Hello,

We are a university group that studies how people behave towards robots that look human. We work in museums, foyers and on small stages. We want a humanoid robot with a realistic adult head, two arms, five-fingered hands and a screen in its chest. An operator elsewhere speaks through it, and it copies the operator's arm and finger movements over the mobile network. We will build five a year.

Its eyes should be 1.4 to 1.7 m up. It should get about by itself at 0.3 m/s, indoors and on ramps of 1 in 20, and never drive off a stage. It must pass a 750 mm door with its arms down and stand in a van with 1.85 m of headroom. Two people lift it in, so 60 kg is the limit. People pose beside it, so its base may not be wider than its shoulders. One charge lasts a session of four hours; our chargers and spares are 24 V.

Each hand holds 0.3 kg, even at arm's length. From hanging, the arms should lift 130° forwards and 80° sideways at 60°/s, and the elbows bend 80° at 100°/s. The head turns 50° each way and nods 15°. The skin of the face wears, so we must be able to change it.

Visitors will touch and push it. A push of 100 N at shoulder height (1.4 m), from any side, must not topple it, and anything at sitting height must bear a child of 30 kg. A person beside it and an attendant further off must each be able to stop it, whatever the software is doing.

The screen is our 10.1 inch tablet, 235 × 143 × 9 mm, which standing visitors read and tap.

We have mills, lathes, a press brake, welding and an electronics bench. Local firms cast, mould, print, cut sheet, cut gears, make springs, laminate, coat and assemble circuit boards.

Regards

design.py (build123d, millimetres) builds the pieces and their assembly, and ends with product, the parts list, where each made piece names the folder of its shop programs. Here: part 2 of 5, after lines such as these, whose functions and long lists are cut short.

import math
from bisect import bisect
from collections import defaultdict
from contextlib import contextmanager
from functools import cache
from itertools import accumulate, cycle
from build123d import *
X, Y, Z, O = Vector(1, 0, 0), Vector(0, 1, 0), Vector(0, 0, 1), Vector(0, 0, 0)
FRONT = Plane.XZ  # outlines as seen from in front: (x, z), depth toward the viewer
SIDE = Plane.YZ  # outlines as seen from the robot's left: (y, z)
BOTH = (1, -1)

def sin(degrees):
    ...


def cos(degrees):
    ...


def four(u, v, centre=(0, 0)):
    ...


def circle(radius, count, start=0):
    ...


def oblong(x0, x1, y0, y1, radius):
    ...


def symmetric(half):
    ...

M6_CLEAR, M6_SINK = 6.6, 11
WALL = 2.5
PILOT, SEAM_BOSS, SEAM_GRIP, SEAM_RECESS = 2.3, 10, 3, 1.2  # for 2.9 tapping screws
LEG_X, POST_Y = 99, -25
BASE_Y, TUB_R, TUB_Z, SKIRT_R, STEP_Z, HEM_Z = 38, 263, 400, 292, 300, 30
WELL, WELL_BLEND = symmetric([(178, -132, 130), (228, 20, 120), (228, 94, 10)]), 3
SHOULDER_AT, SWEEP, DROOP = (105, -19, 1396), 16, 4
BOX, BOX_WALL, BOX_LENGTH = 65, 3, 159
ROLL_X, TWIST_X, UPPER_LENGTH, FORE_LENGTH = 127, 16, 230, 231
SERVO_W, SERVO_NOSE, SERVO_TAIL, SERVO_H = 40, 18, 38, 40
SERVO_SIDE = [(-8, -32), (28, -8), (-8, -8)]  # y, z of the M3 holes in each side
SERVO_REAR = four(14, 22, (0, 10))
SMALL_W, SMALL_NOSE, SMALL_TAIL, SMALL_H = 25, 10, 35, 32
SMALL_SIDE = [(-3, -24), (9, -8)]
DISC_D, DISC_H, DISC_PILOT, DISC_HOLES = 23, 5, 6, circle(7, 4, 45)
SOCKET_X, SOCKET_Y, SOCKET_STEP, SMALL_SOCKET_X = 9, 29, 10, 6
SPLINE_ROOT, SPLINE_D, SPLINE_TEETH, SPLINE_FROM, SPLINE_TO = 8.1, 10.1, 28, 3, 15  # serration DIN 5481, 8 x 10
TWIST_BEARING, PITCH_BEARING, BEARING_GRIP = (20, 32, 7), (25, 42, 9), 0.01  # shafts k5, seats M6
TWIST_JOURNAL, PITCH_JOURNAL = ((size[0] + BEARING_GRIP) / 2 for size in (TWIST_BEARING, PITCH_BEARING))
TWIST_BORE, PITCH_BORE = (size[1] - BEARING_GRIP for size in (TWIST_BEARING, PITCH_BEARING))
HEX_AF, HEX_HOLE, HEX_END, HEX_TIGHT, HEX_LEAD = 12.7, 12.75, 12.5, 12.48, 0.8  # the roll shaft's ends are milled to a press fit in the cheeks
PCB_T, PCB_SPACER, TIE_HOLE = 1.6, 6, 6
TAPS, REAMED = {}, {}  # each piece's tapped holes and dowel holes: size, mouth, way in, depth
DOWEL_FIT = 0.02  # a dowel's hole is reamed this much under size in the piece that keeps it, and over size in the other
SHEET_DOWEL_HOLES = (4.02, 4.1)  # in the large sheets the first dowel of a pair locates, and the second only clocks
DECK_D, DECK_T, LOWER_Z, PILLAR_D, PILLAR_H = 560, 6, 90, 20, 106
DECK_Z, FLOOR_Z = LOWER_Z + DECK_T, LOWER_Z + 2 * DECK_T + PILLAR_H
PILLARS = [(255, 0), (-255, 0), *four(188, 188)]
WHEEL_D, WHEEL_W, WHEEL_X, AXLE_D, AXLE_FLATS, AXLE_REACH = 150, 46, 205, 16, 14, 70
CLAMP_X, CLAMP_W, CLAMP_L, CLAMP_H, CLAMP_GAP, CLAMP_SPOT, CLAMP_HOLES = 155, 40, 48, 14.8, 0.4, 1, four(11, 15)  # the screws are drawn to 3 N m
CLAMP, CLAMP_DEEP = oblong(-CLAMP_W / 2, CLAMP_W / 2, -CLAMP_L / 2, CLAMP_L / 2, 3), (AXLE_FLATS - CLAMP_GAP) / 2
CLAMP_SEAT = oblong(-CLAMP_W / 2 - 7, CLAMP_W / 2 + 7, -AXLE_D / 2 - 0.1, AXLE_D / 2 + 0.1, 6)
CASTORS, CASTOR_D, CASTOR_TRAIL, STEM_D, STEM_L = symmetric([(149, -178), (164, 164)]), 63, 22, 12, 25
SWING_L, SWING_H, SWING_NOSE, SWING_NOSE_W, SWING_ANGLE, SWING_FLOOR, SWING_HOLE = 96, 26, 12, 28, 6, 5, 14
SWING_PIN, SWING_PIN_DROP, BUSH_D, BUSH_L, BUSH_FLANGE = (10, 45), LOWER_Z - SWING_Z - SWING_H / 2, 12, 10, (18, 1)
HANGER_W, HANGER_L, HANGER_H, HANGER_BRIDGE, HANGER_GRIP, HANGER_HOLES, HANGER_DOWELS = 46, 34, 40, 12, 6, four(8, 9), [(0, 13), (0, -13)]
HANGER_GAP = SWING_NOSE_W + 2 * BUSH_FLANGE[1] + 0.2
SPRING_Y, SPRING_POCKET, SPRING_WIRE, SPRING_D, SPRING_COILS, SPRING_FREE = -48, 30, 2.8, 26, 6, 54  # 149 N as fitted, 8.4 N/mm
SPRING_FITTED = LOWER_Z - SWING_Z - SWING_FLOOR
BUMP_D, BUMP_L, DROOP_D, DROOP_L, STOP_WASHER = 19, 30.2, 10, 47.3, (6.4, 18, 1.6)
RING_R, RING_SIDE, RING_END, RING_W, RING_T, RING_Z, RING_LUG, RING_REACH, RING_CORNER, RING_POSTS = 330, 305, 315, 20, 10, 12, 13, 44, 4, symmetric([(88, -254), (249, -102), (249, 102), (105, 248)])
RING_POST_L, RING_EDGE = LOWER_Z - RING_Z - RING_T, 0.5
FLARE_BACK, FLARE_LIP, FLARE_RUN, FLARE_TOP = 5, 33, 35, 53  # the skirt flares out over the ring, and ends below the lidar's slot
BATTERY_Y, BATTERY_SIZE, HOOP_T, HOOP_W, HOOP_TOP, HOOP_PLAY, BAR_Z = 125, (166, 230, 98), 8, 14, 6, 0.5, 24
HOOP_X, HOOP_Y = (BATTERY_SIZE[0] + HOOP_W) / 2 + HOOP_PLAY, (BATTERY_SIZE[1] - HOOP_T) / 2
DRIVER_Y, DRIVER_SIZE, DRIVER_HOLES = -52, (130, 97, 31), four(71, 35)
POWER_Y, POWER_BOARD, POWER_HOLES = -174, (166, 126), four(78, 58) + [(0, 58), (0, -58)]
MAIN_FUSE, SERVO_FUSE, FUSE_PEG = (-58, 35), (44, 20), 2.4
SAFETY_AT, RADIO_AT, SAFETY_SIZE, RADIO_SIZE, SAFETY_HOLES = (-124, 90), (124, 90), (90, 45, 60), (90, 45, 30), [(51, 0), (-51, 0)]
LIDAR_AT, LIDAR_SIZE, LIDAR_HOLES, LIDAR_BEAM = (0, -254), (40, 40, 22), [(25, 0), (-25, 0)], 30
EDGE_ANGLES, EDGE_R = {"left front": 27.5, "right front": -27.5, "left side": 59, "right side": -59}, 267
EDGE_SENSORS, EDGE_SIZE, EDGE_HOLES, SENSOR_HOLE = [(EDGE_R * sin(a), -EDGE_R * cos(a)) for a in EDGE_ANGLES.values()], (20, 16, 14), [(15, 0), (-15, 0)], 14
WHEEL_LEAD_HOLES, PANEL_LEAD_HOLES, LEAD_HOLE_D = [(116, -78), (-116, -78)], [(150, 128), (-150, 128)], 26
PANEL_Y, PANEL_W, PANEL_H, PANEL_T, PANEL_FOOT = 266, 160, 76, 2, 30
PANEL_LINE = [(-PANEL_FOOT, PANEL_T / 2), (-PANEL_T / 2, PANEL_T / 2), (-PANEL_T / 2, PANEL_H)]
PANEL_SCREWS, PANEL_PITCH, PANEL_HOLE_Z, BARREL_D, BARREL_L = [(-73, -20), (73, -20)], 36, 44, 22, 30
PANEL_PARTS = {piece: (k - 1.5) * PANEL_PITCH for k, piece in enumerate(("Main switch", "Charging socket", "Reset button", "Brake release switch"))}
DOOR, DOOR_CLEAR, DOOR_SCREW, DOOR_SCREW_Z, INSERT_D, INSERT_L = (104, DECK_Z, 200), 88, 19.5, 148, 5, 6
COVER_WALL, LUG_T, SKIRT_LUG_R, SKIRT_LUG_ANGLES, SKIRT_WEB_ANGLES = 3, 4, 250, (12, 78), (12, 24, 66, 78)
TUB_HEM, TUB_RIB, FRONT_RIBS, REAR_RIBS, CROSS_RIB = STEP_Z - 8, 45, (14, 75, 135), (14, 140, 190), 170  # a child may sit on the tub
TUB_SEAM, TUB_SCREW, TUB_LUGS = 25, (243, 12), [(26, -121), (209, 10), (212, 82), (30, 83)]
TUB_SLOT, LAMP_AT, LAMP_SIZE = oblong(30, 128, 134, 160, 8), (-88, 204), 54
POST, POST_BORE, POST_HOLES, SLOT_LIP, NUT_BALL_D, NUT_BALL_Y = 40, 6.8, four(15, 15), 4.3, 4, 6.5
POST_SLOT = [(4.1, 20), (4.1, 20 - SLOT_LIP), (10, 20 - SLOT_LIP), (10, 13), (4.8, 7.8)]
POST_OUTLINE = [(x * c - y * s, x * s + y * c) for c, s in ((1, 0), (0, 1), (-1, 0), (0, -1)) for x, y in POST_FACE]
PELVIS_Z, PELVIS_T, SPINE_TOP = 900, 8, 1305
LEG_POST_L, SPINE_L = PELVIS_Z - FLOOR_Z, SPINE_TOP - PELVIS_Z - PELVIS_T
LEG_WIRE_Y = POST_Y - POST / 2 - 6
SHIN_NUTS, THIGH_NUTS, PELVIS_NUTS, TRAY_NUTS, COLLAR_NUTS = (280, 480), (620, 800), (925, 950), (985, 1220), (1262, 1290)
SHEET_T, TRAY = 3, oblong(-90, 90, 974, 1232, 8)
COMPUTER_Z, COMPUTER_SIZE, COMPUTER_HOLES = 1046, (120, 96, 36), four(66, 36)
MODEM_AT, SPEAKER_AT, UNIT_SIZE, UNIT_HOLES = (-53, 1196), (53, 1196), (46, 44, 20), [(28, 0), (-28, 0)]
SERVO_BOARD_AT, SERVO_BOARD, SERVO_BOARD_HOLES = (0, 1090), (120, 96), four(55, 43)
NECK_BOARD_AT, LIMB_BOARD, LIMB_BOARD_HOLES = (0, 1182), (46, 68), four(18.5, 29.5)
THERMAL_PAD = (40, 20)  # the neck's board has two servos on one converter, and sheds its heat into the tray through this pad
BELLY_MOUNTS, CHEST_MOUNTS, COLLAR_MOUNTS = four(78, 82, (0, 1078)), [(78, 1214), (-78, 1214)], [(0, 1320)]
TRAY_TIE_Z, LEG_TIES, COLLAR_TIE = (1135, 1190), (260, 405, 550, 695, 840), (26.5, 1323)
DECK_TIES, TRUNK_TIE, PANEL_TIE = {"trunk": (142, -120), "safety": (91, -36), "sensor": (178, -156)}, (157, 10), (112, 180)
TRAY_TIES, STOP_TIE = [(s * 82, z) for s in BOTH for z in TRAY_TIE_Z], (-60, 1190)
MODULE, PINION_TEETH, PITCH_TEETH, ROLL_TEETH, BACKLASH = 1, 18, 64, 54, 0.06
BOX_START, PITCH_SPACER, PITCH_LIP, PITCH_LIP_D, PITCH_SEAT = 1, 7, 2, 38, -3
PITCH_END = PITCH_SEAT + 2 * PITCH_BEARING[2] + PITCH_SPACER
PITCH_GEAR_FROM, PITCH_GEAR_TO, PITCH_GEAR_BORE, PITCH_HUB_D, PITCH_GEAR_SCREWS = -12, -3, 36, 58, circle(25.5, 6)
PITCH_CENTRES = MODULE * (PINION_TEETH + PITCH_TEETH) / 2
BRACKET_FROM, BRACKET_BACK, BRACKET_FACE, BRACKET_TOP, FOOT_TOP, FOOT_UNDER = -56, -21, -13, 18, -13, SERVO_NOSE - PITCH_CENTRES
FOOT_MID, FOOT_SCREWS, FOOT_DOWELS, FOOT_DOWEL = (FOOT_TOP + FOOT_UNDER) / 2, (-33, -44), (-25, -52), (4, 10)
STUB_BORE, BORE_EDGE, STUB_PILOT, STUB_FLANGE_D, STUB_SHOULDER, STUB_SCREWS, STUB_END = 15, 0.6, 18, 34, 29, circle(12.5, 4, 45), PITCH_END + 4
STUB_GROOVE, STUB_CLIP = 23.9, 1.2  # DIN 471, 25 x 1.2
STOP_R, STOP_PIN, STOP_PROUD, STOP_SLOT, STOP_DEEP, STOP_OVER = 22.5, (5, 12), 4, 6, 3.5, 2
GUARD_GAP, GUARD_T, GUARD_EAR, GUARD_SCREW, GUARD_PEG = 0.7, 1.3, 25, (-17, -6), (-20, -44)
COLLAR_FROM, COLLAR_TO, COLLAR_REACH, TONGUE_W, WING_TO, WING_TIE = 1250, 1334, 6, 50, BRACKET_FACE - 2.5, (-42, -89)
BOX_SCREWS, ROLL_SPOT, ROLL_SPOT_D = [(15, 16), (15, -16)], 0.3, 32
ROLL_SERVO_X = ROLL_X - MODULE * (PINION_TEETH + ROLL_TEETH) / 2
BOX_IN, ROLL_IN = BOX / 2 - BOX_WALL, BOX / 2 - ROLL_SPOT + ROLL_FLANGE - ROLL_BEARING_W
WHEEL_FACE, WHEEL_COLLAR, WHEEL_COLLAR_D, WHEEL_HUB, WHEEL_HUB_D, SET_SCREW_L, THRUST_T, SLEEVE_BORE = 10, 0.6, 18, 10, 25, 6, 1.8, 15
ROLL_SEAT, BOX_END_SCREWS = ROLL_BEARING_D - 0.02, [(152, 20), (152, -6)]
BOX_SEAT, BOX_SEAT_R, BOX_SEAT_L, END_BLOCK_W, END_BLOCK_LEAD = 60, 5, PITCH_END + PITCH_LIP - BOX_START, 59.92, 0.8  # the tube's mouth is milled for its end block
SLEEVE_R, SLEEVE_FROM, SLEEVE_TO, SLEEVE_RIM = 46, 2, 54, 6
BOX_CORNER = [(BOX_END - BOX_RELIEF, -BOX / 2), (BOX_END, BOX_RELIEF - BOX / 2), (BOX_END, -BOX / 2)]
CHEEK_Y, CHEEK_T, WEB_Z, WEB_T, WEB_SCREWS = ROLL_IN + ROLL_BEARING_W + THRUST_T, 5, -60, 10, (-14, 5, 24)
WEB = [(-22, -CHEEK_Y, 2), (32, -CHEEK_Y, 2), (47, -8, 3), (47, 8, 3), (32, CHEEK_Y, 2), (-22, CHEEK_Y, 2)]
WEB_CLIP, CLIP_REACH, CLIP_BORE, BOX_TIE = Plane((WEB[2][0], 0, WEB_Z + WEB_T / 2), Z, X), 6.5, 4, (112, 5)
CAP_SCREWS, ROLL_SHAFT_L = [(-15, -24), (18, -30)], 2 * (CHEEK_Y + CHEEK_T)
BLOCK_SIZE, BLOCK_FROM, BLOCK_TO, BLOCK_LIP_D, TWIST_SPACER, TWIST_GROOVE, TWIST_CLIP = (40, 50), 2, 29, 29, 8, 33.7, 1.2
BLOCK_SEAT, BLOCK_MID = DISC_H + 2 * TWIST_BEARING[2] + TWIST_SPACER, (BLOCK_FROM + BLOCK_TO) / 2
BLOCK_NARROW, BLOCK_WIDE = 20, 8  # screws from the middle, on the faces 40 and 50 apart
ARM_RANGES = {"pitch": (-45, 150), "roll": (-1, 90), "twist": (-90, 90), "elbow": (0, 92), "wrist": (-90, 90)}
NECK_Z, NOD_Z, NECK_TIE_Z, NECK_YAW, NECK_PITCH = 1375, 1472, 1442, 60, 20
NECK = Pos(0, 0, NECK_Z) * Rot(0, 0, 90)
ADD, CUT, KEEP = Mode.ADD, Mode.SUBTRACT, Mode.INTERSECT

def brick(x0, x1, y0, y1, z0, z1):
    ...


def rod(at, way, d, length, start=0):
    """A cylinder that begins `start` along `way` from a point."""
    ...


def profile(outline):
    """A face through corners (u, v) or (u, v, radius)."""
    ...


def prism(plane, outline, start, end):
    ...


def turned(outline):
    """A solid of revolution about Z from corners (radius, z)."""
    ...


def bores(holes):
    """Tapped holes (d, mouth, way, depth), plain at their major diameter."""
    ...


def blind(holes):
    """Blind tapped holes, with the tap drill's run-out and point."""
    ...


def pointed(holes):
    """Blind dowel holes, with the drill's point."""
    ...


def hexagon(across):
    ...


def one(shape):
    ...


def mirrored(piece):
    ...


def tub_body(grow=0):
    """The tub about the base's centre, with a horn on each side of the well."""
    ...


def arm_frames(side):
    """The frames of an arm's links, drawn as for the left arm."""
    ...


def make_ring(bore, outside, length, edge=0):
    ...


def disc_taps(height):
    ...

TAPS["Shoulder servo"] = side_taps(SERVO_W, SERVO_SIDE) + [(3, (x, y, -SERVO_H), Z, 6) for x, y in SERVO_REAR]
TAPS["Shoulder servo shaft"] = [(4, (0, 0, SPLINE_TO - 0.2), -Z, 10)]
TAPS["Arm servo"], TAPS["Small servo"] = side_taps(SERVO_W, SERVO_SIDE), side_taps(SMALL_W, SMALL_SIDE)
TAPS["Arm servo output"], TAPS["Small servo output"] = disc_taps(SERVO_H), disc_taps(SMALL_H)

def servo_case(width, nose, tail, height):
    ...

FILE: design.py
def make_arm_servo():
    with BuildPart() as case:
        add(servo_case(SERVO_W, SERVO_NOSE, SERVO_TAIL, SERVO_H))
        add([rod(O, -Z, 10.06, SERVO_H), brick(-30, 30, 18, 50, SOCKET_STEP - SERVO_H, -50), *bores(TAPS["Arm servo"])], mode=CUT)
        with Locations(*[(s * SOCKET_X, SOCKET_Y, SOCKET_STEP - SERVO_H) for s in BOTH]):
            Box(7.4, 7.4, 12.6, mode=CUT)  # Micro-Fit sockets
    return case.part


def make_small_servo():
    with BuildPart() as case:
        add(servo_case(SMALL_W, SMALL_NOSE, SMALL_TAIL, SMALL_H))
        add([rod(O, -Z, 10.06, SMALL_H), brick(-30, 30, 18, 50, SOCKET_STEP - SMALL_H, -50), *bores(TAPS["Small servo"])], mode=CUT)
        with Locations(*[(s * SMALL_SOCKET_X, SOCKET_Y, SOCKET_STEP - SMALL_H) for s in BOTH]):
            Box(10, 4.3, 9.6, mode=CUT)  # JST EH sockets
    return case.part


def make_servo_output(height):
    """The shaft through the case, with a piloted disc on each end."""
    half = [(5, 0), (6, 0), (6, 0.4), (DISC_D / 2, 0.4), (DISC_D / 2, DISC_H), (DISC_PILOT / 2 - 0.02, DISC_H), (DISC_PILOT / 2 - 0.02, DISC_H + 1.5), (0, DISC_H + 1.5)]
    with BuildPart() as output:
        add(turned(half + [(r, -height - z) for r, z in half[::-1]]))
        add(bores(disc_taps(height)), mode=CUT)
    return output.part


def plate(outline, thick, holes=(), windows=(), taps=()):
    """A flat plate about z = 0, with round holes (d, centres), windows and tapped holes."""
    with BuildPart(mode=Mode.PRIVATE) as flat:
        with BuildSketch():
            add(outline if isinstance(outline, Face) else profile(outline))
            for d, centres in holes:
                with Locations(*centres):
                    Circle(d / 2, mode=CUT)
            for window in windows:
                add(profile(window), mode=CUT)
        extrude(amount=thick / 2, both=True)
        if taps:
            add(bores(taps), mode=CUT)
    return flat.part


def through(d, centres, thick):
    return [(d, (x, y, thick / 2), -Z, thick) for x, y in centres]


def bent(line, thick):
    """The edge view of a sheet bent along its middle line, with an inside radius of one thickness."""
    points, sides = [Vector(p) for p in line], {1: [], -1: []}
    ways = [(b - a).normalized() for a, b in zip(points, points[1:])]
    for p, a, b in zip(points, ways[:1] + ways, ways + ways[-1:]):
        out, turn = Z.cross(a + b) / (1 + a.dot(b)), a.cross(b).Z
        for s, side in sides.items():
            q = p + out * (s * thick / 2)
            side.append((q.X, q.Y, thick * (1 if s * turn > 0 else 2)) if abs(turn) > 1e-6 else (q.X, q.Y))
    return sides[1] + sides[-1][::-1]


def bare_board(size, holes, d):
    with BuildPart(mode=Mode.PRIVATE) as board:
        with BuildSketch():
            Rectangle(*size)
            with Locations(*holes):
                Circle(d / 2, mode=CUT)
        extrude(amount=PCB_T)
    return board.part


# ---------------------------------------------------------------- Base


def about(centres, pattern):
    return [(x + u, y + v) for x, y in centres for u, v in pattern]


SKIRT_LUGS = [p for a in SKIRT_LUG_ANGLES for p in circle(SKIRT_LUG_R, 4, 45 + a)]
POST_FEET = about([(s * LEG_X, POST_Y - BASE_Y) for s in BOTH], POST_HOLES)
HOOP_FEET = four(HOOP_X, HOOP_Y, (0, BATTERY_Y))
HANGERS = symmetric([(CLAMP_X, -SWING_L)])
EDGE_SCREWS = [(x + u * cos(a), y + u * sin(a)) for (x, y), a in zip(EDGE_SENSORS, EDGE_ANGLES.values()) for u, _ in EDGE_HOLES]
TAPS["Lower deck"] = (through(6, about(HANGERS, HANGER_HOLES) + symmetric([(CLAMP_X, SPRING_Y)]), DECK_T)
                      + through(4, about([SAFETY_AT, RADIO_AT], [p[::-1] for p in SAFETY_HOLES]) + about([(0, DRIVER_Y)], DRIVER_HOLES), DECK_T)
                      + through(3, about([(0, POWER_Y)], POWER_HOLES) + about([LIDAR_AT], LIDAR_HOLES) + EDGE_SCREWS, DECK_T))
REAMED["Lower deck"] = [hole for d, spot in zip(SHEET_DOWEL_HOLES, HANGER_DOWELS) for hole in through(d, about(HANGERS, [spot]), DECK_T)]
TAPS["Axle clamp"] = [(6, (x, y, CLAMP_H), -Z, CLAMP_H) for x, y in CLAMP_HOLES]
REAMED["Swing arm"] = [(BUSH_D, (SWING_NOSE_W / 2, -SWING_L, SWING_H / 2), -X, SWING_NOSE_W)]
REAMED["Swing hanger"] = ([(SWING_PIN[0] - DOWEL_FIT, (HANGER_W / 2, 0, SWING_PIN_DROP), -X, HANGER_W + 2)]
                          + [(FOOT_DOWEL[0] - DOWEL_FIT, (x, y, 0), Z, FOOT_DOWEL[1] / 2) for x, y in HANGER_DOWELS])
TAPS["Anti-tip ring"] = through(6, RING_POSTS, RING_T)
TAPS["Battery hoop"] = through(4, symmetric([(HOOP_X, BAR_Z)]), HOOP_T) + [(4, (s * HOOP_X, 0, 0), Y, 9) for s in BOTH]
TAPS["Upper deck"] = through(4, SKIRT_LUGS + symmetric(TUB_LUGS) + about([(0, PANEL_Y)], PANEL_SCREWS), DECK_T)
TAPS["Pillar"] = [(8, (0, 0, 0), Z, 18), (8, (0, 0, PILLAR_H), -Z, 18)]


def make_lower_deck():
    half = [(CLAMP_X - CLAMP_W / 2 - 3, CLAMP_L / 2 + 8, 6), (WHEEL_X - 28, CLAMP_L / 2 + 8, 6), (WHEEL_X - 28, 80, 8), (WHEEL_X + 28, 80, 8)]
    wheel_windows = [[(s * x, k * y, r) for k in BOTH for x, y, r in half[::k]] for s in BOTH]
    holes = [(9, PILLARS), (LEAD_HOLE_D, WHEEL_LEAD_HOLES), (TIE_HOLE, about(symmetric([*DECK_TIES.values()]), [(7, 0), (-7, 0)])), (STEM_D + 0.5, CASTORS),
             (M6_CLEAR, RING_POSTS), (4.5, HOOP_FEET), (SENSOR_HOLE, [LIDAR_AT, *EDGE_SENSORS])]
    return plate(Face(Wire.make_circle(DECK_D / 2)), DECK_T, holes, wheel_windows, TAPS["Lower deck"] + REAMED["Lower deck"])


def make_upper_deck():
    leg_leads = [oblong(s * LEG_X - 20, s * LEG_X + 20, LEG_WIRE_Y - BASE_Y - 23, LEG_WIRE_Y - BASE_Y + 3, 6) for s in BOTH]
    ties = about(symmetric([PANEL_TIE]), [(0, 7), (0, -7)]) + about(symmetric([TRUNK_TIE]), [(7, 0), (-7, 0)])
    return plate(Face(Wire.make_circle(DECK_D / 2)), DECK_T, [(9, PILLARS), (M6_CLEAR, POST_FEET), (TIE_HOLE, ties), (LEAD_HOLE_D, PANEL_LEAD_HOLES)], leg_leads, TAPS["Upper deck"])


def make_pillar():
    with BuildPart() as pillar:
        add(rod(O, Z, PILLAR_D, PILLAR_H))
        add(blind(TAPS["Pillar"]), mode=CUT)
    return pillar.part


def make_grommet():
    r = LEAD_HOLE_D / 2
    with BuildPart() as grommet:
        add(turned([(r - 3, -3, 1), (r - 0.5, -3), (r + 1, 0), (r, 0), (r, DECK_T), (r + 3, DECK_T), (r + 3, DECK_T + 2, 1), (r - 3, DECK_T + 2, 1.5)]))
    return grommet.part


def make_axle_clamp():
    """It squeezes the axle's flats against the swing arm."""
    with BuildPart() as clamp:
        with BuildSketch():
            add(profile(CLAMP))
        extrude(amount=CLAMP_H)
        add([prism(Plane.XY, CLAMP_SEAT, CLAMP_H - CLAMP_DEEP, CLAMP_H), *bores(TAPS["Axle clamp"])], mode=CUT)
    return clamp.part


SWING_ARM = symmetric([(SWING_NOSE_W / 2, -SWING_L - SWING_NOSE, 2), (SWING_NOSE_W / 2, 23 - SWING_L, 10), (CLAMP_W / 2, 35 - SWING_L, 10), (CLAMP_W / 2, CLAMP_L / 2, 3)])
HANGER = oblong(-HANGER_W / 2, HANGER_W / 2, -HANGER_L / 2, HANGER_L / 2, 3)
STOP_SLEEVE = [(DROOP_D / 2 - 0.4, DROOP_L), (DROOP_D / 2, DROOP_L - 0.4), (DROOP_D / 2, BUMP_L), (BUMP_D / 2, BUMP_L), (BUMP_D / 2, 0)]


def make_swing_arm():
    with BuildPart() as arm:
        with BuildSketch():
            add(profile(SWING_ARM))
            with Locations(*CLAMP_HOLES):
                Circle(M6_CLEAR / 2, mode=CUT)
            with Locations((0, SPRING_Y)):
                Circle(SWING_HOLE / 2, mode=CUT)
        extrude(amount=SWING_H)
        add([prism(Plane.XY, CLAMP_SEAT, SWING_H - CLAMP_DEEP, SWING_H), rod((0, SPRING_Y, SWING_FLOOR), Z, SPRING_POCKET, SWING_H)], mode=CUT)
        add([rod(at, Z, M6_SINK, CLAMP_SPOT) for at in CLAMP_HOLES] + bores(REAMED["Swing arm"]), mode=CUT)
    return arm.part


def make_swing_hanger():
    with BuildPart() as hanger:
        with BuildSketch():
            add(profile(HANGER))
            with Locations(*HANGER_HOLES):
                Circle(M6_CLEAR / 2, mode=CUT)
        extrude(amount=HANGER_H)
        add(brick(-HANGER_GAP / 2, HANGER_GAP / 2, -HANGER_L, HANGER_L, HANGER_BRIDGE, HANGER_H), mode=CUT)
        add([rod(at, Z, M6_SINK, HANGER_H, HANGER_GRIP) for at in HANGER_HOLES] + pointed(REAMED["Swing hanger"]), mode=CUT)
    return hanger.part


def make_swing_bush():
    """Its flange's underside is at z = 0; it is 0.04 over its seat."""
    bore, outside, (flange, thick) = SWING_PIN[0] / 2 + 0.025, BUSH_D / 2 + 0.02, BUSH_FLANGE
    with BuildPart() as bush:
        add(turned([(bore, thick - BUSH_L), (outside - 0.3, thick - BUSH_L), (outside, thick - BUSH_L + 0.5), (outside, 0), (flange / 2, 0), (flange / 2, thick), (bore, thick)]))
    return bush.part


def make_stop_sleeve():
    """It guides the spring. Its shoulder stops the arm's rise, and a washer on its end the fall."""
    with BuildPart() as sleeve:
        add(turned([(M6_CLEAR / 2, DROOP_L), *STOP_SLEEVE, (M6_CLEAR / 2, 0)]))
    return sleeve.part


def make_wheel_spring():
    return make_ring(SPRING_D - 2 * SPRING_WIRE, SPRING_D, SPRING_FITTED)


def ring_outline(inset=0):
    """A circle with four flat sides."""
    with BuildSketch(mode=Mode.PRIVATE) as outline:
        Circle(RING_R - inset)
        Rectangle(2 * (RING_SIDE - inset), 2 * (RING_END - inset), mode=KEEP)
    return outline.face()


def anti_tip_blank():
    """It runs outside the castors' swing and the floor sensors' beams; lugs reach in to its posts."""
    with BuildSketch() as ring:
        add(ring_outline())
        add(ring_outline(RING_W), mode=CUT)
        for post in map(Vector, RING_POSTS):
            SlotCenterPoint(post + post.normalized() * RING_REACH / 2, post, 2 * RING_LUG)
        inner = ring.face().inner_wires()[0]
        fillet([corner for corner in inner.vertices() if Vector(corner).length > RING_SIDE - RING_W - 0.1], RING_CORNER)
    return plate(ring.face(), RING_T, taps=TAPS["Anti-tip ring"])


def make_anti_tip_ring():
    with BuildPart() as ring:
        add(anti_tip_blank())
        chamfer([edge for face in ring.faces().filter_by(Axis.Z) for edge in face.outer_wire().edges()], RING_EDGE)
    return ring.part


def make_ring_post():
    return make_ring(M6_CLEAR, PILLAR_D, RING_POST_L)


def make_wheel_stator():
    with BuildPart() as stator:
        add(rod(O, Z, AXLE_D, AXLE_REACH + 15, -15))
        add([brick(-9, 9, s * AXLE_FLATS / 2, s * 9, WHEEL_W / 2 + 6, 80) for s in BOTH], mode=CUT)
        add(rod(O, Z, 100, 24, -12))
    return stator.part


def make_wheel():
    with BuildPart() as wheel:
        r, w = WHEEL_D / 2, WHEEL_W / 2
        add(turned([(0, -w), (52, -w), (54, 3 - w), (57, -w), (r, -w, 10), (r, w, 10), (57, w), (54, w - 3), (52, w), (0, w)]))
        add([rod(O, Z, AXLE_D + 0.06, 60, -15), rod(O, Z, 101, 24.4, -12.2)], mode=CUT)
    return wheel.part


def make_castor_stem():
    with BuildPart() as top:
        add(turned([(0, STEM_L), (STEM_D / 2 - 1, STEM_L), (STEM_D / 2, STEM_L - 1), (STEM_D / 2, -4), (20, -4), (20, -10), (6, -10), (6, -18.1), (10, -18.1), (10, -21), (0, -21)]))
        add(prism(Plane.XY, hexagon(27), -4, 0))
    return top.part


def make_lock_nut():
    with BuildPart() as nut:
        add(prism(Plane.XY, hexagon(18), 0, 14.4))
        add(turned([(STEM_D / 2, 0), (9, 0), (10.5, 1.2), (10.5, 9.6), (9, 10.8), (8.45, 10.8), (7.2, 14.4), (STEM_D / 2, 14.4)]), mode=KEEP)
    return nut.part


def make_castor_fork():
    axle = CASTOR_D / 2 - LOWER_Z
    with BuildPart() as fork:
        add(prism(SIDE, [(-18, -10), (20, -10), (CASTOR_TRAIL + 11, axle - 9, 7), (CASTOR_TRAIL - 8, axle - 9, 7), (-18, -22)], -17, 17))
        add([brick(-13, 13, -40, 60, -18, -90), rod(O, -Z, 12.1, 30)], mode=CUT)
        add(rod((0, CASTOR_TRAIL, axle), X, 8, 38, -19))
    return fork.part


def make_castor_wheel():
    with BuildPart() as wheel:
        add(turned([(4.05, -12.9), (9, -12.9), (11, -11), (CASTOR_D / 2, -11, 5), (CASTOR_D / 2, 11, 5), (11, 11), (9, 12.9), (4.05, 12.9)]))
    return wheel.part


def flanged_unit(size, holes, d, sockets=()):
    """A bought box on a 2 mm flange; sockets are (middle of the mouth, sizes of the pocket with its depth doubled)."""
    with BuildPart(mode=Mode.PRIVATE) as unit:
        with BuildSketch():
            RectangleRounded(2 * (holes[0][0] + 1.3 * d), size[1], 3)
            with Locations(*holes):
                Circle(d / 2, mode=CUT)
        extrude(amount=2)
        with BuildSketch():
            RectangleRounded(size[0], size[1], 4)
        extrude(amount=size[2])
        for at, pocket in sockets:
            with Locations(at):
                Box(*pocket, mode=CUT)
    return unit.part


BATTERY_SOCKET, SAFETY_SOCKET = (-20, -BATTERY_SIZE[1] / 2, 80), (-SAFETY_SIZE[0] / 2, 0, 20)
DRIVER_SOCKETS = {"power": (0, -36), "data": (32, -36), "phases": (52, 4), "sensors": (44, 32)}


def make_battery():
    with BuildPart() as battery:
        with BuildSketch():
            RectangleRounded(*BATTERY_SIZE[:2], 4)
        extrude(amount=BATTERY_SIZE[2])
        with Locations(BATTERY_SOCKET):
            Box(16, 17, 8.7, mode=CUT)
        add([rod(Vector(BATTERY_SOCKET) + X * s * 3.6, Y, 4, 9, 0.5) for s in BOTH])  # XT60
    return battery.part


def make_battery_hoop():
    """The battery slides in through both hoops from the rear door."""
    inner, under = HOOP_X - HOOP_W / 2, BATTERY_SIZE[2] + HOOP_PLAY
    outline = symmetric([(inner + HOOP_W, under + HOOP_TOP, 8), (inner + HOOP_W, 0), (inner, 0), (inner, under, 1)])
    with BuildPart() as hoop:
        add(plate(outline, HOOP_T, taps=TAPS["Battery hoop"][:2]))
        add(blind(TAPS["Battery hoop"][2:]), mode=CUT)
    return hoop.part


def make_battery_bar():
    reach = HOOP_X + HOOP_W / 2
    return plate(oblong(-reach, reach, BAR_Z - 18, BAR_Z + 18, 5), SHEET_T, [(4.5, symmetric([(HOOP_X, BAR_Z)]))])


def make_safety_relay():
    return flanged_unit(SAFETY_SIZE, SAFETY_HOLES, 4.5, [(SAFETY_SOCKET, (12.6, 39.5, 11.5))])


def make_stop_receiver():
    return flanged_unit(RADIO_SIZE, SAFETY_HOLES, 4.5, [(SAFETY_SOCKET, (12.6, 24.2, 11.5))])


def make_lidar():
    with BuildPart() as lidar:
        add(flanged_unit(LIDAR_SIZE, LIDAR_HOLES, 3.4, [(O, (10.3, 5, 10))]))
        add(turned([(0, LIDAR_SIZE[2]), (18, LIDAR_SIZE[2]), (18, LIDAR_BEAM + 6, 2), (0, LIDAR_BEAM + 6)]))
    return lidar.part


def make_edge_sensor():
    with BuildPart() as sensor:
        add(flanged_unit(EDGE_SIZE, EDGE_HOLES, 3.4, [(O, (8.3, 5, 10))]))
        add([rod((s * 4.5, 0, EDGE_SIZE[2]), -Z, 6, 1) for s in BOTH], mode=CUT)  # lenses
    return sensor.part


def make_wheel_driver():
    at, top = DRIVER_SOCKETS, DRIVER_SIZE[2]
    motors = [((s * at[name][0], at[name][1], top), pocket) for s in BOTH for name, pocket in (("phases", (12.2, 6, 13)), ("sensors", (12.3, 5.5, 10)))]
    return flanged_unit(DRIVER_SIZE, DRIVER_HOLES, 4.5, [((*at["power"], top), (10.7, 5.7, 13)), ((*at["data"], top), (20.3, 6.2, 11)), *motors])


def make_power_board():
    with BuildPart() as board:
        add(bare_board(POWER_BOARD, POWER_HOLES, 3.2))
        add([rod(at, Z, FUSE_PEG, PCB_T) for at in (MAIN_FUSE, SERVO_FUSE)], mode=CUT)
    return board.part


def make_rear_panel():
    with BuildPart() as panel:
        add(prism(SIDE, bent(PANEL_LINE, PANEL_T), -PANEL_W / 2, PANEL_W / 2))
        add([rod((x, y, 0), Z, 4.5, PANEL_T) for x, y in PANEL_SCREWS], mode=CUT)
        add([rod((x, 0, PANEL_HOLE_Z), -Y, BARREL_D + 0.3, PANEL_T) for x in PANEL_PARTS.values()], mode=CUT)  # IEC 60947-5-1, 22 mm
    return panel.part


def panel_part(head):
    return turned([(0, -BARREL_L), (BARREL_D / 2 - 1, -BARREL_L), (BARREL_D / 2 - 1, -14), (BARREL_D / 2, -14), (BARREL_D / 2, 0), (15, 0), *head])


def make_stop_button():
    with BuildPart() as button:
        add(panel_part([(15, 8), (10, 8), (10, 15), (20, 15), (20, 26, 6), (0, 28)]))
    return button.part


def make_main_switch():
    with BuildPart() as switch:
        add(panel_part([(15, 8, 2), (0, 8)]))
        add(prism(Plane.XY, oblong(-4, 4, -13, 13, 3), 8, 22))
    return switch.part


def make_reset_button():
    with BuildPart() as button:
        add(panel_part([(15, 10, 2), (11, 10), (11, 16, 1.5), (0, 16)]))
    return button.part


def make_brake_release_switch():
    with BuildPart() as switch:
        add(panel_part([(15, 10, 2), (0, 10)]))
        add(prism(SIDE, symmetric([(4, 10), (4, 13), (10, 15, 2), (10, 25, 4)]), -1.2, 1.2))  # its key
    return switch.part


def make_charging_socket():
    with BuildPart() as socket:
        add(panel_part([(15, 5, 2), (9, 5), (9, -10), (7, -10), (7, 3), (0, 3)]))
        add([rod((s * 3.5, 0, 3), -Z, 2.4, 10) for s in BOTH], mode=CUT)  # sleeves, as they are live
    return socket.part


def skirt_flare(inset=0):
    """The skirt's foot over the ring: a cone with a flat side toward +x."""
    def line(reach):
        out, top = reach - FLARE_BACK, FLARE_TOP - 1.15 * inset
        return [(0, HEM_Z - inset), (out - inset, HEM_Z - inset), (out - inset, FLARE_LIP - 0.58 * inset), (out - FLARE_RUN, top), (0, top)]
    return one(turned(line(RING_R)) & prism(FRONT, line(RING_SIDE), -300, 300))


@cache
def make_skirt():
    r, w = SKIRT_R, COVER_WALL
    with BuildPart() as skirt:
        with BuildSketch(Plane.XZ):
            add(profile([(r, HEM_Z), (r, STEP_Z, 12), (TUB_R + 0.5, STEP_Z), (TUB_R + 0.5, STEP_Z - w), (r - w, STEP_Z - w, 12 - w),
                         (r - w, DECK_Z), (DECK_D / 2 + 0.5, DECK_Z), (DECK_D / 2 + 0.5, DECK_Z - w), (r - w, DECK_Z - w), (r - w, HEM_Z)]))
        revolve(axis=Axis.Z, revolution_arc=89.9)
        flare = FACING * one(skirt_flare().cut(skirt_flare(w), rod(O, Z, 2 * (r - 1), STEP_Z)))
        add(flare & prism(Plane.XY, [(0, 0), (500, 0), (500, 500), (500 * cos(89.9), 500 * sin(89.9))], 0, 100))
        for angle in SKIRT_LUG_ANGLES:
            turn = Rot(0, 0, angle)
            add(turn * brick(SKIRT_LUG_R - 8, r - 2, -10, 10, FLOOR_Z, FLOOR_Z + LUG_T))
            add(turn * rod((SKIRT_LUG_R, 0, FLOOR_Z), Z, 4.5, LUG_T), mode=CUT)
        web = prism(FRONT, [(TUB_R - 6, FLOOR_Z), (r - 2, FLOOR_Z), (r - 2, TUB_HEM), (TUB_R - 6, TUB_HEM)], -2, 2)
        add([Rot(0, 0, angle) * web for angle in SKIRT_WEB_ANGLES])  # they stand on the upper deck, and carry the tub's outer wall
    return skirt.part


FACING = Rot(0, 0, 45)  # the middle of a skirt's quarter
DOOR_SCREWS = [Vector(cos(DOOR_SCREW), s * sin(DOOR_SCREW)) for s in BOTH]


def skirt_band(inner, outer, low, high):
    return turned([(inner, low), (outer, low), (outer, high), (inner, high)]).rotate(Axis.Z, 180)


def through_skirt(half, low, high, corner, u=0):
    return prism(SIDE, oblong(u - half, u + half, low, high, corner), 200, 300)


@cache
def door_skirt():
    (half, low, high), inside = DOOR, SKIRT_R - COVER_WALL
    with BuildPart(mode=Mode.PRIVATE) as skirt:
        add(make_skirt())
        add([FACING * (skirt_band(inside - 8, inside + 1, DOOR_SCREW_Z - 45, DOOR_SCREW_Z + 45) & brick(200, 300, s * DOOR_CLEAR, s * (half + 8), 0, 300)) for s in BOTH])
        add(FACING * (through_skirt(half, low, high, 4) & skirt_band(inside, SKIRT_R + 1, 0, 300)), mode=CUT)
        add([FACING * rod(way * inside + Z * DOOR_SCREW_Z, -way, INSERT_D, 12, -1) for way in DOOR_SCREWS], mode=CUT)
    return skirt.part


def make_front_skirt():
    """The fuses lie behind its door, and the lidar looks through its slot."""
    with BuildPart() as skirt:
        add(door_skirt())
        add(FACING * through_skirt(110, LOWER_Z - LIDAR_BEAM - 6, LOWER_Z - LIDAR_BEAM + 6, 3), mode=CUT)
    return skirt.part


def make_rear_skirt():
    z = FLOOR_Z + PANEL_HOLE_Z
    with BuildPart() as skirt:
        add(door_skirt())
        add(FACING * through_skirt(PANEL_W / 2 - 2, z - 27, z + 27, 10), mode=CUT)
    return skirt.part


def make_skirt_door():
    half, low, high = DOOR
    with BuildPart() as door:
        add(through_skirt(half - 0.5, low + 0.5, high - 0.5, 3.5) & skirt_band(SKIRT_R - COVER_WALL, SKIRT_R, 0, 300))
        add([through_skirt(2, DOOR_SCREW_Z - 30, DOOR_SCREW_Z + 30, 1.5, u) for u in range(-48, 49, 12)], mode=CUT)  # vents
        add([rod(way * SKIRT_R + Z * DOOR_SCREW_Z, -way, 4.5, 6, -1) for way in DOOR_SCREWS], mode=CUT)
    return door.part

@cache
def tub_half():
    w = COVER_WALL
    well, well_wall = profile(WELL), Face(profile(WELL).outer_wire().offset_2d(w))
    ribs = [brick(x - w / 2, x + w / 2, 0, end, TUB_Z - TUB_RIB, TUB_Z) for places, end in ((FRONT_RIBS, -300), (REAR_RIBS, 300)) for x in places]
    ribs.append(brick(-300, 300, CROSS_RIB - w / 2, CROSS_RIB + w / 2, TUB_Z - TUB_RIB, TUB_Z))
    with BuildPart(mode=Mode.PRIVATE) as tub:
        add(tub_body())
        add(tub_body(-w).fuse(brick(-300, 300, -300, 300, 100, TUB_HEM)).cut(prism(Plane.XY, well_wall, FLOOR_Z, 500), *ribs), mode=CUT)
        add([prism(Plane.XY, well, 100, 500), prism(Plane.XY, TUB_SLOT, 380, 420), brick(-300, 0.15, -300, 300, 0, 500)], mode=CUT)
        fillet([edge for edge in tub.edges() if well.outer_wire().distance_to(edge @ 0.5 - Z * TUB_Z) < 0.01], WELL_BLEND)
        for x, y in TUB_LUGS:
            add(prism(Plane.XY, oblong(x - 9, x + (20 if x > 100 else 9), y - 13, y + 13, 4), FLOOR_Z, FLOOR_Z + LUG_T) & prism(Plane.XY, well_wall, 100, 500))
            add(rod((x, y, FLOOR_Z), Z, 4.5, LUG_T), mode=CUT)
    return one(tub.part)


@cache
def make_left_tub_front():
    with BuildPart() as tub:
        add(tub_half())
        add([brick(0, 300, TUB_SEAM - 0.3, 300, 0, 500), rod((*TUB_SCREW, TUB_Z), -Z, 3.2, 5)], mode=CUT)
    return tub.part


@cache
def make_left_tub_rear():
    (x, y), under = TUB_SCREW, TUB_Z - COVER_WALL
    with BuildPart() as tub:
        add(tub_half())
        add(brick(0, 300, -300, TUB_SEAM, 0, 500), mode=CUT)
        add(prism(SIDE, [(y - 6, under), (TUB_SEAM, under), (TUB_SEAM, under + 1), (TUB_SEAM + 20, under + 12), (TUB_SEAM + 20, under - 9), (y - 6, under - 9)], x - 5, x + 5))
        add(rod((x, y, under), -Z, PILOT, 9), mode=CUT)
    return tub.part


def make_drive_lamp():
    with BuildPart() as lamp:
        with BuildSketch():
            RectangleRounded(LAMP_SIZE, LAMP_SIZE, 4)
        extrude(amount=8)
        chamfer(lamp.edges().group_by(Axis.Z)[-1], 2)
        Box(6.3, 5, 10, mode=CUT)  # JST PH socket
    return lamp.part


def make_right_tub_front():
    return mirrored(make_left_tub_front())


def make_right_tub_rear():
    with BuildPart() as tub:
        add(mirrored(make_left_tub_rear()))
        with BuildSketch(Plane.XY.offset(TUB_Z)):
            with Locations(LAMP_AT):
                RectangleRounded(LAMP_SIZE + 7, LAMP_SIZE + 7, 9)
                RectangleRounded(LAMP_SIZE + 1, LAMP_SIZE + 1, 4.5, mode=CUT)
        extrude(amount=4)
        add(rod((*LAMP_AT, TUB_Z), -Z, 14, 5), mode=CUT)
    return tub.part


# ---------------------------------------------------------------- Legs, spine and trays

for post, length in (("Leg post", LEG_POST_L), ("Spine", SPINE_L)):
    TAPS[post] = [(6, (x, y, z), way, 16) for x, y in POST_HOLES for z, way in ((0, Z), (length, -Z))]
TAPS["Slot nut"] = [(5, (0, 0, 3), -Z, 10)]
TAPS["Front tray"] = through(3, about([(0, COMPUTER_Z)], COMPUTER_HOLES) + about([MODEM_AT, SPEAKER_AT], UNIT_HOLES), SHEET_T)
TAPS["Rear tray"] = through(3, about([SERVO_BOARD_AT], SERVO_BOARD_HOLES) + about([NECK_BOARD_AT], [p[::-1] for p in LIMB_BOARD_HOLES]), SHEET_T) + through(3, BELLY_MOUNTS + CHEST_MOUNTS, SHEET_T)
POST_HEADS = about([(s * LEG_X, POST_Y) for s in BOTH], POST_HOLES)


def slotted_profile(length, taps):
    with BuildPart(mode=Mode.PRIVATE) as bar:
        with BuildSketch():
            add(profile(POST_OUTLINE))
            Circle(POST_BORE / 2, mode=CUT)
        extrude(amount=length)
        add(blind(taps), mode=CUT)
    return bar.part


def make_leg_post():
    return slotted_profile(LEG_POST_L, TAPS["Leg post"])


def make_spine():
    return slotted_profile(SPINE_L, TAPS["Spine"])


def make_slot_nut():
    """Its sprung ball bears on the slot's floor, so that it stays at the height to which it is pushed."""
    floor = POST_SLOT[-1][1] - POST / 2 + SLOT_LIP
    with BuildPart() as nut:
        add(prism(FRONT, symmetric([(3.9, 3), (3.9, 0), (8, 0), (8, -2.5), (3.5, -7)]), -10, 10))
        with Locations((0, NUT_BALL_Y, floor + NUT_BALL_D / 2)):
            Sphere(NUT_BALL_D / 2)
        add(bores(TAPS["Slot nut"]), mode=CUT)
    return nut.part


def make_pelvis_plate():
    reach = LEG_X + POST / 2 + 2
    outline = symmetric([(reach, POST_Y - 22, 7), (reach, POST_Y + 23, 7), (40, 28, 20)])
    return plate(outline, PELVIS_T, [(M6_CLEAR, POST_HEADS + POST_HOLES), (26, [(52, -12), (-52, -12)])])


def make_front_tray():
    return plate(TRAY, SHEET_T, [(5.5, [(0, z) for z in TRAY_NUTS]), (TIE_HOLE, TRAY_TIES)], [oblong(s * 48 - 20, s * 48 + 20, 1108, 1160, 8) for s in BOTH], TAPS["Front tray"])


def make_rear_tray():
    return plate(TRAY, SHEET_T, [(5.5, [(0, z) for z in TRAY_NUTS]), (TIE_HOLE, TRAY_TIES + about([STOP_TIE], [(6, 0), (-6, 0)]))], [oblong(s * 46 - 19, s * 46 + 19, 988, 1036, 8) for s in BOTH], TAPS["Rear tray"])


COMPUTER_PORTS = {"power": 50, "speaker": 36, "tablet": 16, "camera": -4, "modem": -24, "servos": -44}  # x along the top edge
PORT_Z, UNIT_PORT = 16, (0, UNIT_SIZE[1] / 2, 10)


def make_computer():
    pockets = {"power": (7.4, 12.6, 7.4), "speaker": (7.8, 10.6, 6.2)}
    with BuildPart() as computer:
        add(flanged_unit(COMPUTER_SIZE, COMPUTER_HOLES, 3.4, [((x, COMPUTER_SIZE[1] / 2, PORT_Z), pockets.get(name, (13, 25, 5.6))) for name, x in COMPUTER_PORTS.items()]))
        with Locations((0, 0, COMPUTER_SIZE[2])), GridLocations(9, 0, 12, 1):
            Box(5, 110, 12, mode=CUT)  # cooling fins
    return computer.part


def make_modem():
    return flanged_unit(UNIT_SIZE, UNIT_HOLES, 3.4, [(UNIT_PORT, (9, 14, 3.4))])


def make_speaker():
    with BuildPart() as speaker:
        add(flanged_unit(UNIT_SIZE, UNIT_HOLES, 3.4))
        add(turned([(0, 16), (6, 14), (18, UNIT_SIZE[2]), (0, UNIT_SIZE[2])]), mode=CUT)
    return speaker.part


def make_servo_board():
    return bare_board(SERVO_BOARD, SERVO_BOARD_HOLES, 3.2)


def make_limb_board():
    return bare_board(LIMB_BOARD, LIMB_BOARD_HOLES, 3.2)


def make_thermal_pad():
    with BuildPart() as pad:
        with BuildSketch():
            Rectangle(*THERMAL_PAD)
        extrude(amount=PCB_SPACER)
    return pad.part


# ---------------------------------------------------------------- Shoulder

SHOULDER_ROOT = arm_frames(1)[0]
ALONG_PITCH = Plane.YZ  # pieces drawn along z that lie on the pitch axis, with their y up
PITCH_SERVO = Plane((PITCH_GEAR_TO - SPLINE_TO, 0, -PITCH_CENTRES), -Y, X)
ROLL_SERVO = Plane((ROLL_SERVO_X, BOX_IN - SERVO_H, 0), Z, -Y)
# The stop pin runs in a slot of the pitch gear, 3 degrees past each end of the range; the servo finds its zero there
STOP_AT = circle(STOP_R, 1, -sum(ARM_RANGES["pitch"]) / 2)[0]
STOP_SPAN = ARM_RANGES["pitch"][1] - ARM_RANGES["pitch"][0] + 2 * STOP_OVER
SET_SCREW_WAYS = [Vector(cos(30), s * sin(30)) for s in BOTH]
TAPS["Pitch bracket"] = [(4, (s * POST / 2, FOOT_MID, x), X * -s, 9) for s in BOTH for x in FOOT_SCREWS] + [(3, (s * POST / 2, *GUARD_SCREW[::-1]), X * -s, 6) for s in BOTH]
REAMED["Pitch bracket"] = ([(FOOT_DOWEL[0] - DOWEL_FIT, (s * POST / 2, FOOT_MID, x), X * -s, FOOT_DOWEL[1] - SHEET_T) for s in BOTH for x in FOOT_DOWELS]
                           + [(STOP_PIN[0] - DOWEL_FIT, (x, y, BRACKET_FACE), -Z, STOP_PIN[1] - STOP_PROUD) for x, y in symmetric([STOP_AT])])
TAPS["Pitch axle"] = [(4, (x, y, BRACKET_FACE), Z, 6) for x, y in STUB_SCREWS]
TAPS["Pitch gear"] = [(4, (x, y, BOX_START), -Z, BOX_START - PITCH_GEAR_FROM) for x, y in PITCH_GEAR_SCREWS]
TAPS["End block"] = [(4, (s * END_BLOCK_W / 2, z, x), X * -s, 8.7) for s in BOTH for x, z in BOX_SCREWS]
TAPS["Gear wheel"] = [(4, tuple(way * WHEEL_HUB_D / 2 - Z * WHEEL_HUB / 2), -way, (WHEEL_HUB_D - HEX_AF) / 2) for way in SET_SCREW_WAYS]
TAPS["Roll shaft"] = [(5, (0, 0, s * ROLL_SHAFT_L / 2), Z * -s, 13) for s in BOTH]
TAPS["Yoke cheek"] = through(3, CAP_SCREWS, CHEEK_T)
TAPS["Yoke web"] = [(4, (x, s * CHEEK_Y, WEB_T / 2), Y * -s, 9) for s in BOTH for x in WEB_SCREWS] + [(3, (WEB[2][0], 0, WEB_T / 2), -X, 7)]


def side_spots(servo, spots):
    """Where a servo's side holes lie, as seen from in front."""
    return [(p.X, p.Z) for p in (servo.from_local_coords((0, y, z)) for y, z in spots)]


def collar_line(s):
    """The middle line of the front (-1) or rear (1) collar plate: flat on the spine, then along the pitch axis."""
    out = s * (POST + SHEET_T) / 2
    end = (Pos(SHOULDER_AT) * Rot(0, 0, -SWEEP) * Pos(COLLAR_REACH, out)).position
    return symmetric([(end.X, end.Y), (end.X - (out - end.Y) * cos(SWEEP) / sin(SWEEP), out)])


TAPS["Rear collar plate"] = [(3, (x, POST / 2 + SHEET_T, z), -Y, SHEET_T) for x, z in COLLAR_MOUNTS]
for collar, out in (("Front collar plate", -1), ("Rear collar plate", 1)):
    mouths = [((SHOULDER_ROOT * Pos(x, out * (POST / 2 + SHEET_T), FOOT_MID)).position, Plane(SHOULDER_ROOT).y_dir * -out) for x in FOOT_DOWELS]
    REAMED[collar] = [(d, (s * at.X, at.Y, at.Z), Vector(s * way.X, way.Y, way.Z), SHEET_T) for d, (at, way) in zip(SHEET_DOWEL_HOLES, mouths) for s in BOTH]


def collar_plate(s):
    near, far = -s * POST / 2, -s * (POST / 2 + SHEET_T)
    wing = SHOULDER_ROOT * prism(FRONT, [(BRACKET_FROM, -72), (BRACKET_FROM, FOOT_TOP, 3), (WING_TO, FOOT_TOP, 3), (WING_TO, -72)], near, far)
    spots = [(4.5, (x, FOOT_MID)) for x in FOOT_SCREWS] + [(3.4, at) for at in side_spots(PITCH_SERVO, SERVO_SIDE)] + [(3.2, GUARD_PEG)]
    spots += [(d, (x, FOOT_MID)) for d, x in zip(SHEET_DOWEL_HOLES, FOOT_DOWELS)]
    holes = [SHOULDER_ROOT * rod((x, 0, z), Y * s, d, 30) for d, (x, z) in spots]
    if s > 0:
        holes += [SHOULDER_ROOT * rod((x, 0, z), Y, 5, 30) for x, z in about([WING_TIE], [(6, 0), (-6, 0)])] + [rod((COLLAR_TIE[0] + k * 4.5, 0, COLLAR_TIE[1]), Y, 5, 30) for k in BOTH]
    neck = side_spots(Plane(NECK), SMALL_SIDE) + [(k * BLOCK_NARROW, NECK_Z + BLOCK_MID) for k in BOTH]
    with BuildPart(mode=Mode.PRIVATE) as collar:
        add(prism(Plane.XY, bent(collar_line(s), SHEET_T), COLLAR_FROM, COLLAR_TO))
        add([wing, wing.mirror(Plane.YZ), prism(FRONT, symmetric([(TONGUE_W / 2, COLLAR_TO - 1), (TONGUE_W / 2, NECK_Z + BLOCK_TO - 4, 4)]), near, far)])
        add([*holes, *[hole.mirror(Plane.YZ) for hole in holes]], mode=CUT)
        add([*[rod((0, 0, z), Y * s, 5.5, 30) for z in COLLAR_NUTS], *[rod((x, 0, z), Y * s, 3.4, 30) for x, z in neck]], mode=CUT)
        if s > 0:
            add(bores(TAPS["Rear collar plate"]), mode=CUT)
    return collar.part


def make_front_collar_plate():
    return collar_plate(-1)


def make_rear_collar_plate():
    return collar_plate(1)


def bearing_seat(d, mouth, floor, end, lip, groove, clip, first):
    """A bore with a lead-in, a circlip groove ahead of the first bearing, and a lip."""
    r = d / 2
    return turned([(0, mouth), (r + 0.4, mouth), (r, mouth + 0.4), (r, first - clip - 0.1), (groove / 2, first - clip - 0.1), (groove / 2, first), (r, first),
                   (r, floor), (lip / 2, floor), (lip / 2, end), (0, end)])


BRACKET = symmetric([(POST / 2, FOOT_UNDER, 1), (POST / 2, BRACKET_TOP, POST / 2 - 0.5)])


def make_pitch_bracket():
    """Its foot is dowelled between the collar plates; the servo's nose lies against the foot, which sets the gears' centres."""
    with BuildPart() as bracket:
        add(prism(Plane.XY, BRACKET, BRACKET_FROM, BRACKET_FACE))
        add(brick(-POST, POST, FOOT_TOP, POST, BRACKET_FROM, BRACKET_BACK), mode=CUT)
        with BuildSketch():
            Circle(STUB_PILOT / 2)
            with Locations(*STUB_SCREWS):
                Circle(2.15)
        extrude(amount=BRACKET_BACK, mode=CUT)
        add([*blind(TAPS["Pitch bracket"]), *pointed(REAMED["Pitch bracket"])], mode=CUT)
    return bracket.part


STUB_INNER = [(STUB_PILOT / 2 - 0.32, BRACKET_BACK), (STUB_PILOT / 2 - 0.02, BRACKET_BACK + 0.3), (STUB_PILOT / 2 - 0.02, BRACKET_FACE),
              (STUB_FLANGE_D / 2 - 0.3, BRACKET_FACE), (STUB_FLANGE_D / 2, BRACKET_FACE + 0.3)]
STUB_OUTER = [(PITCH_JOURNAL - 0.5, STUB_END), (PITCH_JOURNAL, STUB_END - 0.5), (PITCH_JOURNAL, PITCH_SEAT), (STUB_SHOULDER / 2, PITCH_SEAT),
              (STUB_SHOULDER / 2, PITCH_SEAT - 0.3), (STUB_FLANGE_D / 2, PITCH_SEAT - 0.3)]


def make_pitch_axle():
    r = STUB_BORE / 2
    with BuildPart() as axle:
        add(turned([(r, BRACKET_BACK + BORE_EDGE), (r + BORE_EDGE, BRACKET_BACK), *STUB_INNER, *STUB_OUTER[::-1], (r + BORE_EDGE, STUB_END), (r, STUB_END - BORE_EDGE)]))  # the arm's wires twist in the bore
        add([turned(oblong(STUB_GROOVE / 2, STUB_SHOULDER / 2, PITCH_END, PITCH_END + STUB_CLIP + 0.1, 0.05)), *blind(TAPS["Pitch axle"])], mode=CUT)
    return axle.part


def make_pitch_circlip():
    r = STUB_GROOVE / 2
    with BuildPart() as clip:
        with BuildSketch():
            with Locations((0, -0.6)):
                Circle(r + 2.4)
            with Locations((0, r + 1.5)):
                RectangleRounded(10.5, 5.5, 1.5)
            Circle(r, mode=CUT)
            with Locations((0, r + 2)):
                Rectangle(2, 10, mode=CUT)
                with GridLocations(6.2, 0, 2, 1):
                    Circle(1, mode=CUT)
        extrude(amount=STUB_CLIP)
    return clip.part


def stop_slot():
    with BuildSketch(mode=Mode.PRIVATE) as slot:
        SlotArc(Edge.make_three_point_arc(*[circle(STOP_R, 1, k * STOP_SPAN / 2)[0] for k in (-1, 0, 1)]), STOP_SLOT)
    return slot.face()


PITCH_GEAR_SEAT = [(PITCH_BEARING[1] / 2 + 0.31, BOX_START), (PITCH_BEARING[1] / 2 + 0.01, BOX_START - 0.3), (PITCH_BEARING[1] / 2 + 0.01, PITCH_SEAT), (PITCH_LIP_D / 2, PITCH_SEAT),
                   (PITCH_GEAR_BORE / 2, PITCH_SEAT - 1), (PITCH_GEAR_BORE / 2, PITCH_GEAR_FROM - 1)]


def make_pitch_gear():
    """The inner bearing centres it on the end block, and it clamps both outer rings."""
    with BuildPart() as gear:
        add([prism(Plane.XY, gear_face(PITCH_TEETH), PITCH_GEAR_FROM, PITCH_GEAR_TO), rod(O, Z, PITCH_HUB_D, BOX_START - PITCH_GEAR_TO, PITCH_GEAR_TO)])
        add(turned([(0, BOX_START), *PITCH_GEAR_SEAT, (0, PITCH_GEAR_FROM - 1)]), mode=CUT)
        add([prism(Plane.XY, stop_slot(), PITCH_GEAR_FROM, PITCH_GEAR_FROM + STOP_DEEP), *bores(TAPS["Pitch gear"])], mode=CUT)
    return gear.part


def guard_outline(grow):
    wheel, pinion = (MODULE * (teeth / 2 + 1) + GUARD_GAP + grow for teeth in (PITCH_TEETH, PINION_TEETH))
    with BuildSketch(mode=Mode.PRIVATE) as outline:
        Circle(wheel)
        with Locations((0, -PITCH_CENTRES / 2)):
            SlotCenterToCenter(PITCH_CENTRES, 2 * pinion, rotation=90)
    return outline.face()


@cache
def make_left_gear_guard():
    """One half of the case that keeps scarf and fingers out of the pitch gears."""
    back, front, (x, z) = PITCH_GEAR_FROM - GUARD_GAP, PITCH_GEAR_TO + GUARD_GAP, GUARD_SCREW
    with BuildPart() as guard:
        add(prism(SIDE, guard_outline(GUARD_T), back - GUARD_T, front + GUARD_T))
        fillet(guard.faces().sort_by(Axis.X)[0].edges(), 1.2)
        add([prism(SIDE, guard_outline(0), back, front), rod(O, X, PITCH_HUB_D + 2 * GUARD_GAP, 5, front), rod((0, 0, -PITCH_CENTRES), X, 13.5, 5, front)], mode=CUT)
        add(prism(FRONT, oblong(x - 5, back, GUARD_PEG[1] - 4, z + 4, 2), -POST / 2, -GUARD_EAR))
        add([prism(SIDE, BRACKET, BRACKET_FROM, back), brick(BRACKET_FROM, back, -POST, POST / 2 + SHEET_T, FOOT_TOP + 0.2, -90), brick(-50, 50, -50, 0.1, -90, 90)], mode=CUT)
        add(rod((GUARD_PEG[0], GUARD_EAR, GUARD_PEG[1]), -Y, 3, 4.6))
        add(rod((x, 0, z), Y, 3.4, GUARD_EAR), mode=CUT)
    return guard.part


def make_right_gear_guard():
    return mirrored(make_left_gear_guard())


END_BLOCK, BOX_MOUTH = (oblong(-w / 2, w / 2, -w / 2, w / 2, r) for w, r in ((END_BLOCK_W, BOX_SEAT_R + 1), (BOX_SEAT, BOX_SEAT_R)))


def make_end_block():
    r = PITCH_BORE / 2
    with BuildPart() as block:
        with BuildSketch(Plane.XY.offset(BOX_START)):
            add(profile(END_BLOCK))
            Circle(PITCH_LIP_D / 2, mode=CUT)
            with Locations(*PITCH_GEAR_SCREWS):
                Circle(2.25, mode=CUT)
        extrude(amount=BOX_SEAT_L)
        chamfer(block.faces().sort_by(Axis.Z)[-1].outer_wire().edges(), END_BLOCK_LEAD)
        add([turned([(0, BOX_START), (r + 0.4, BOX_START), (r, BOX_START + 0.4), (r, PITCH_END), (0, PITCH_END)]), *blind(TAPS["End block"])], mode=CUT)
    return block.part


BOX_TIE_HOLES = about([BOX_TIE], [(0, 4.5), (0, -4.5)])
ROLL_SERVO_SCREWS = [(ROLL_SERVO_X - y, x) for x, y in SERVO_REAR]


@cache
def make_left_shoulder_box():
    with BuildPart() as box:
        with BuildSketch(SIDE.offset(BOX_START)):
            RectangleRounded(BOX, BOX, BOX_WALL + 1)
            RectangleRounded(2 * BOX_IN, 2 * BOX_IN, 1, mode=CUT)
        extrude(amount=BOX_LENGTH)
        add([prism(SIDE, BOX_MOUTH, BOX_START, BOX_START + BOX_SEAT_L), prism(FRONT, BOX_CORNER, -BOX, BOX)], mode=CUT)
        with BuildSketch(FRONT):
            with Locations((ROLL_X, 0)):
                Circle(ROLL_SEAT / 2)
            with Locations(*BOX_SCREWS):
                Circle(2.25)
        extrude(amount=BOX, both=True, mode=CUT)
        with BuildSketch(FRONT):
            with Locations(*ROLL_SERVO_SCREWS, *BOX_END_SCREWS):
                Circle(1.7)
        extrude(amount=-BOX, mode=CUT)
        add([rod(at, -Z, 4.5, BOX) for at in BOX_TIE_HOLES], mode=CUT)
        add([rod((ROLL_X, s * BOX / 2, 0), Y * -s, ROLL_SPOT_D, ROLL_SPOT) for s in BOTH], mode=CUT)  # spot faces set the bearings' spacing
    return box.part


def make_right_shoulder_box():
    return mirrored(make_left_shoulder_box())


def make_shoulder_sleeve():
    """It rounds the box beside the chest, so that no corner closes on a finger; the box's screws go in through its holes."""
    half = BOX / 2 + 0.1
    with BuildPart() as sleeve:
        add(rod(O, Z, 2 * SLEEVE_R, SLEEVE_TO - SLEEVE_FROM, SLEEVE_FROM))
        add([prism(Plane.XY, oblong(-half, half, -half, half, BOX_WALL + 1.1), 0, BOX), rod(O, Z, 2 * (SLEEVE_R - WALL), SLEEVE_TO - SLEEVE_RIM)], mode=CUT)
        add([rod((0, z, x), X, 8.4, 2 * SLEEVE_R, -SLEEVE_R) for x, z in BOX_SCREWS], mode=CUT)
    return sleeve.part
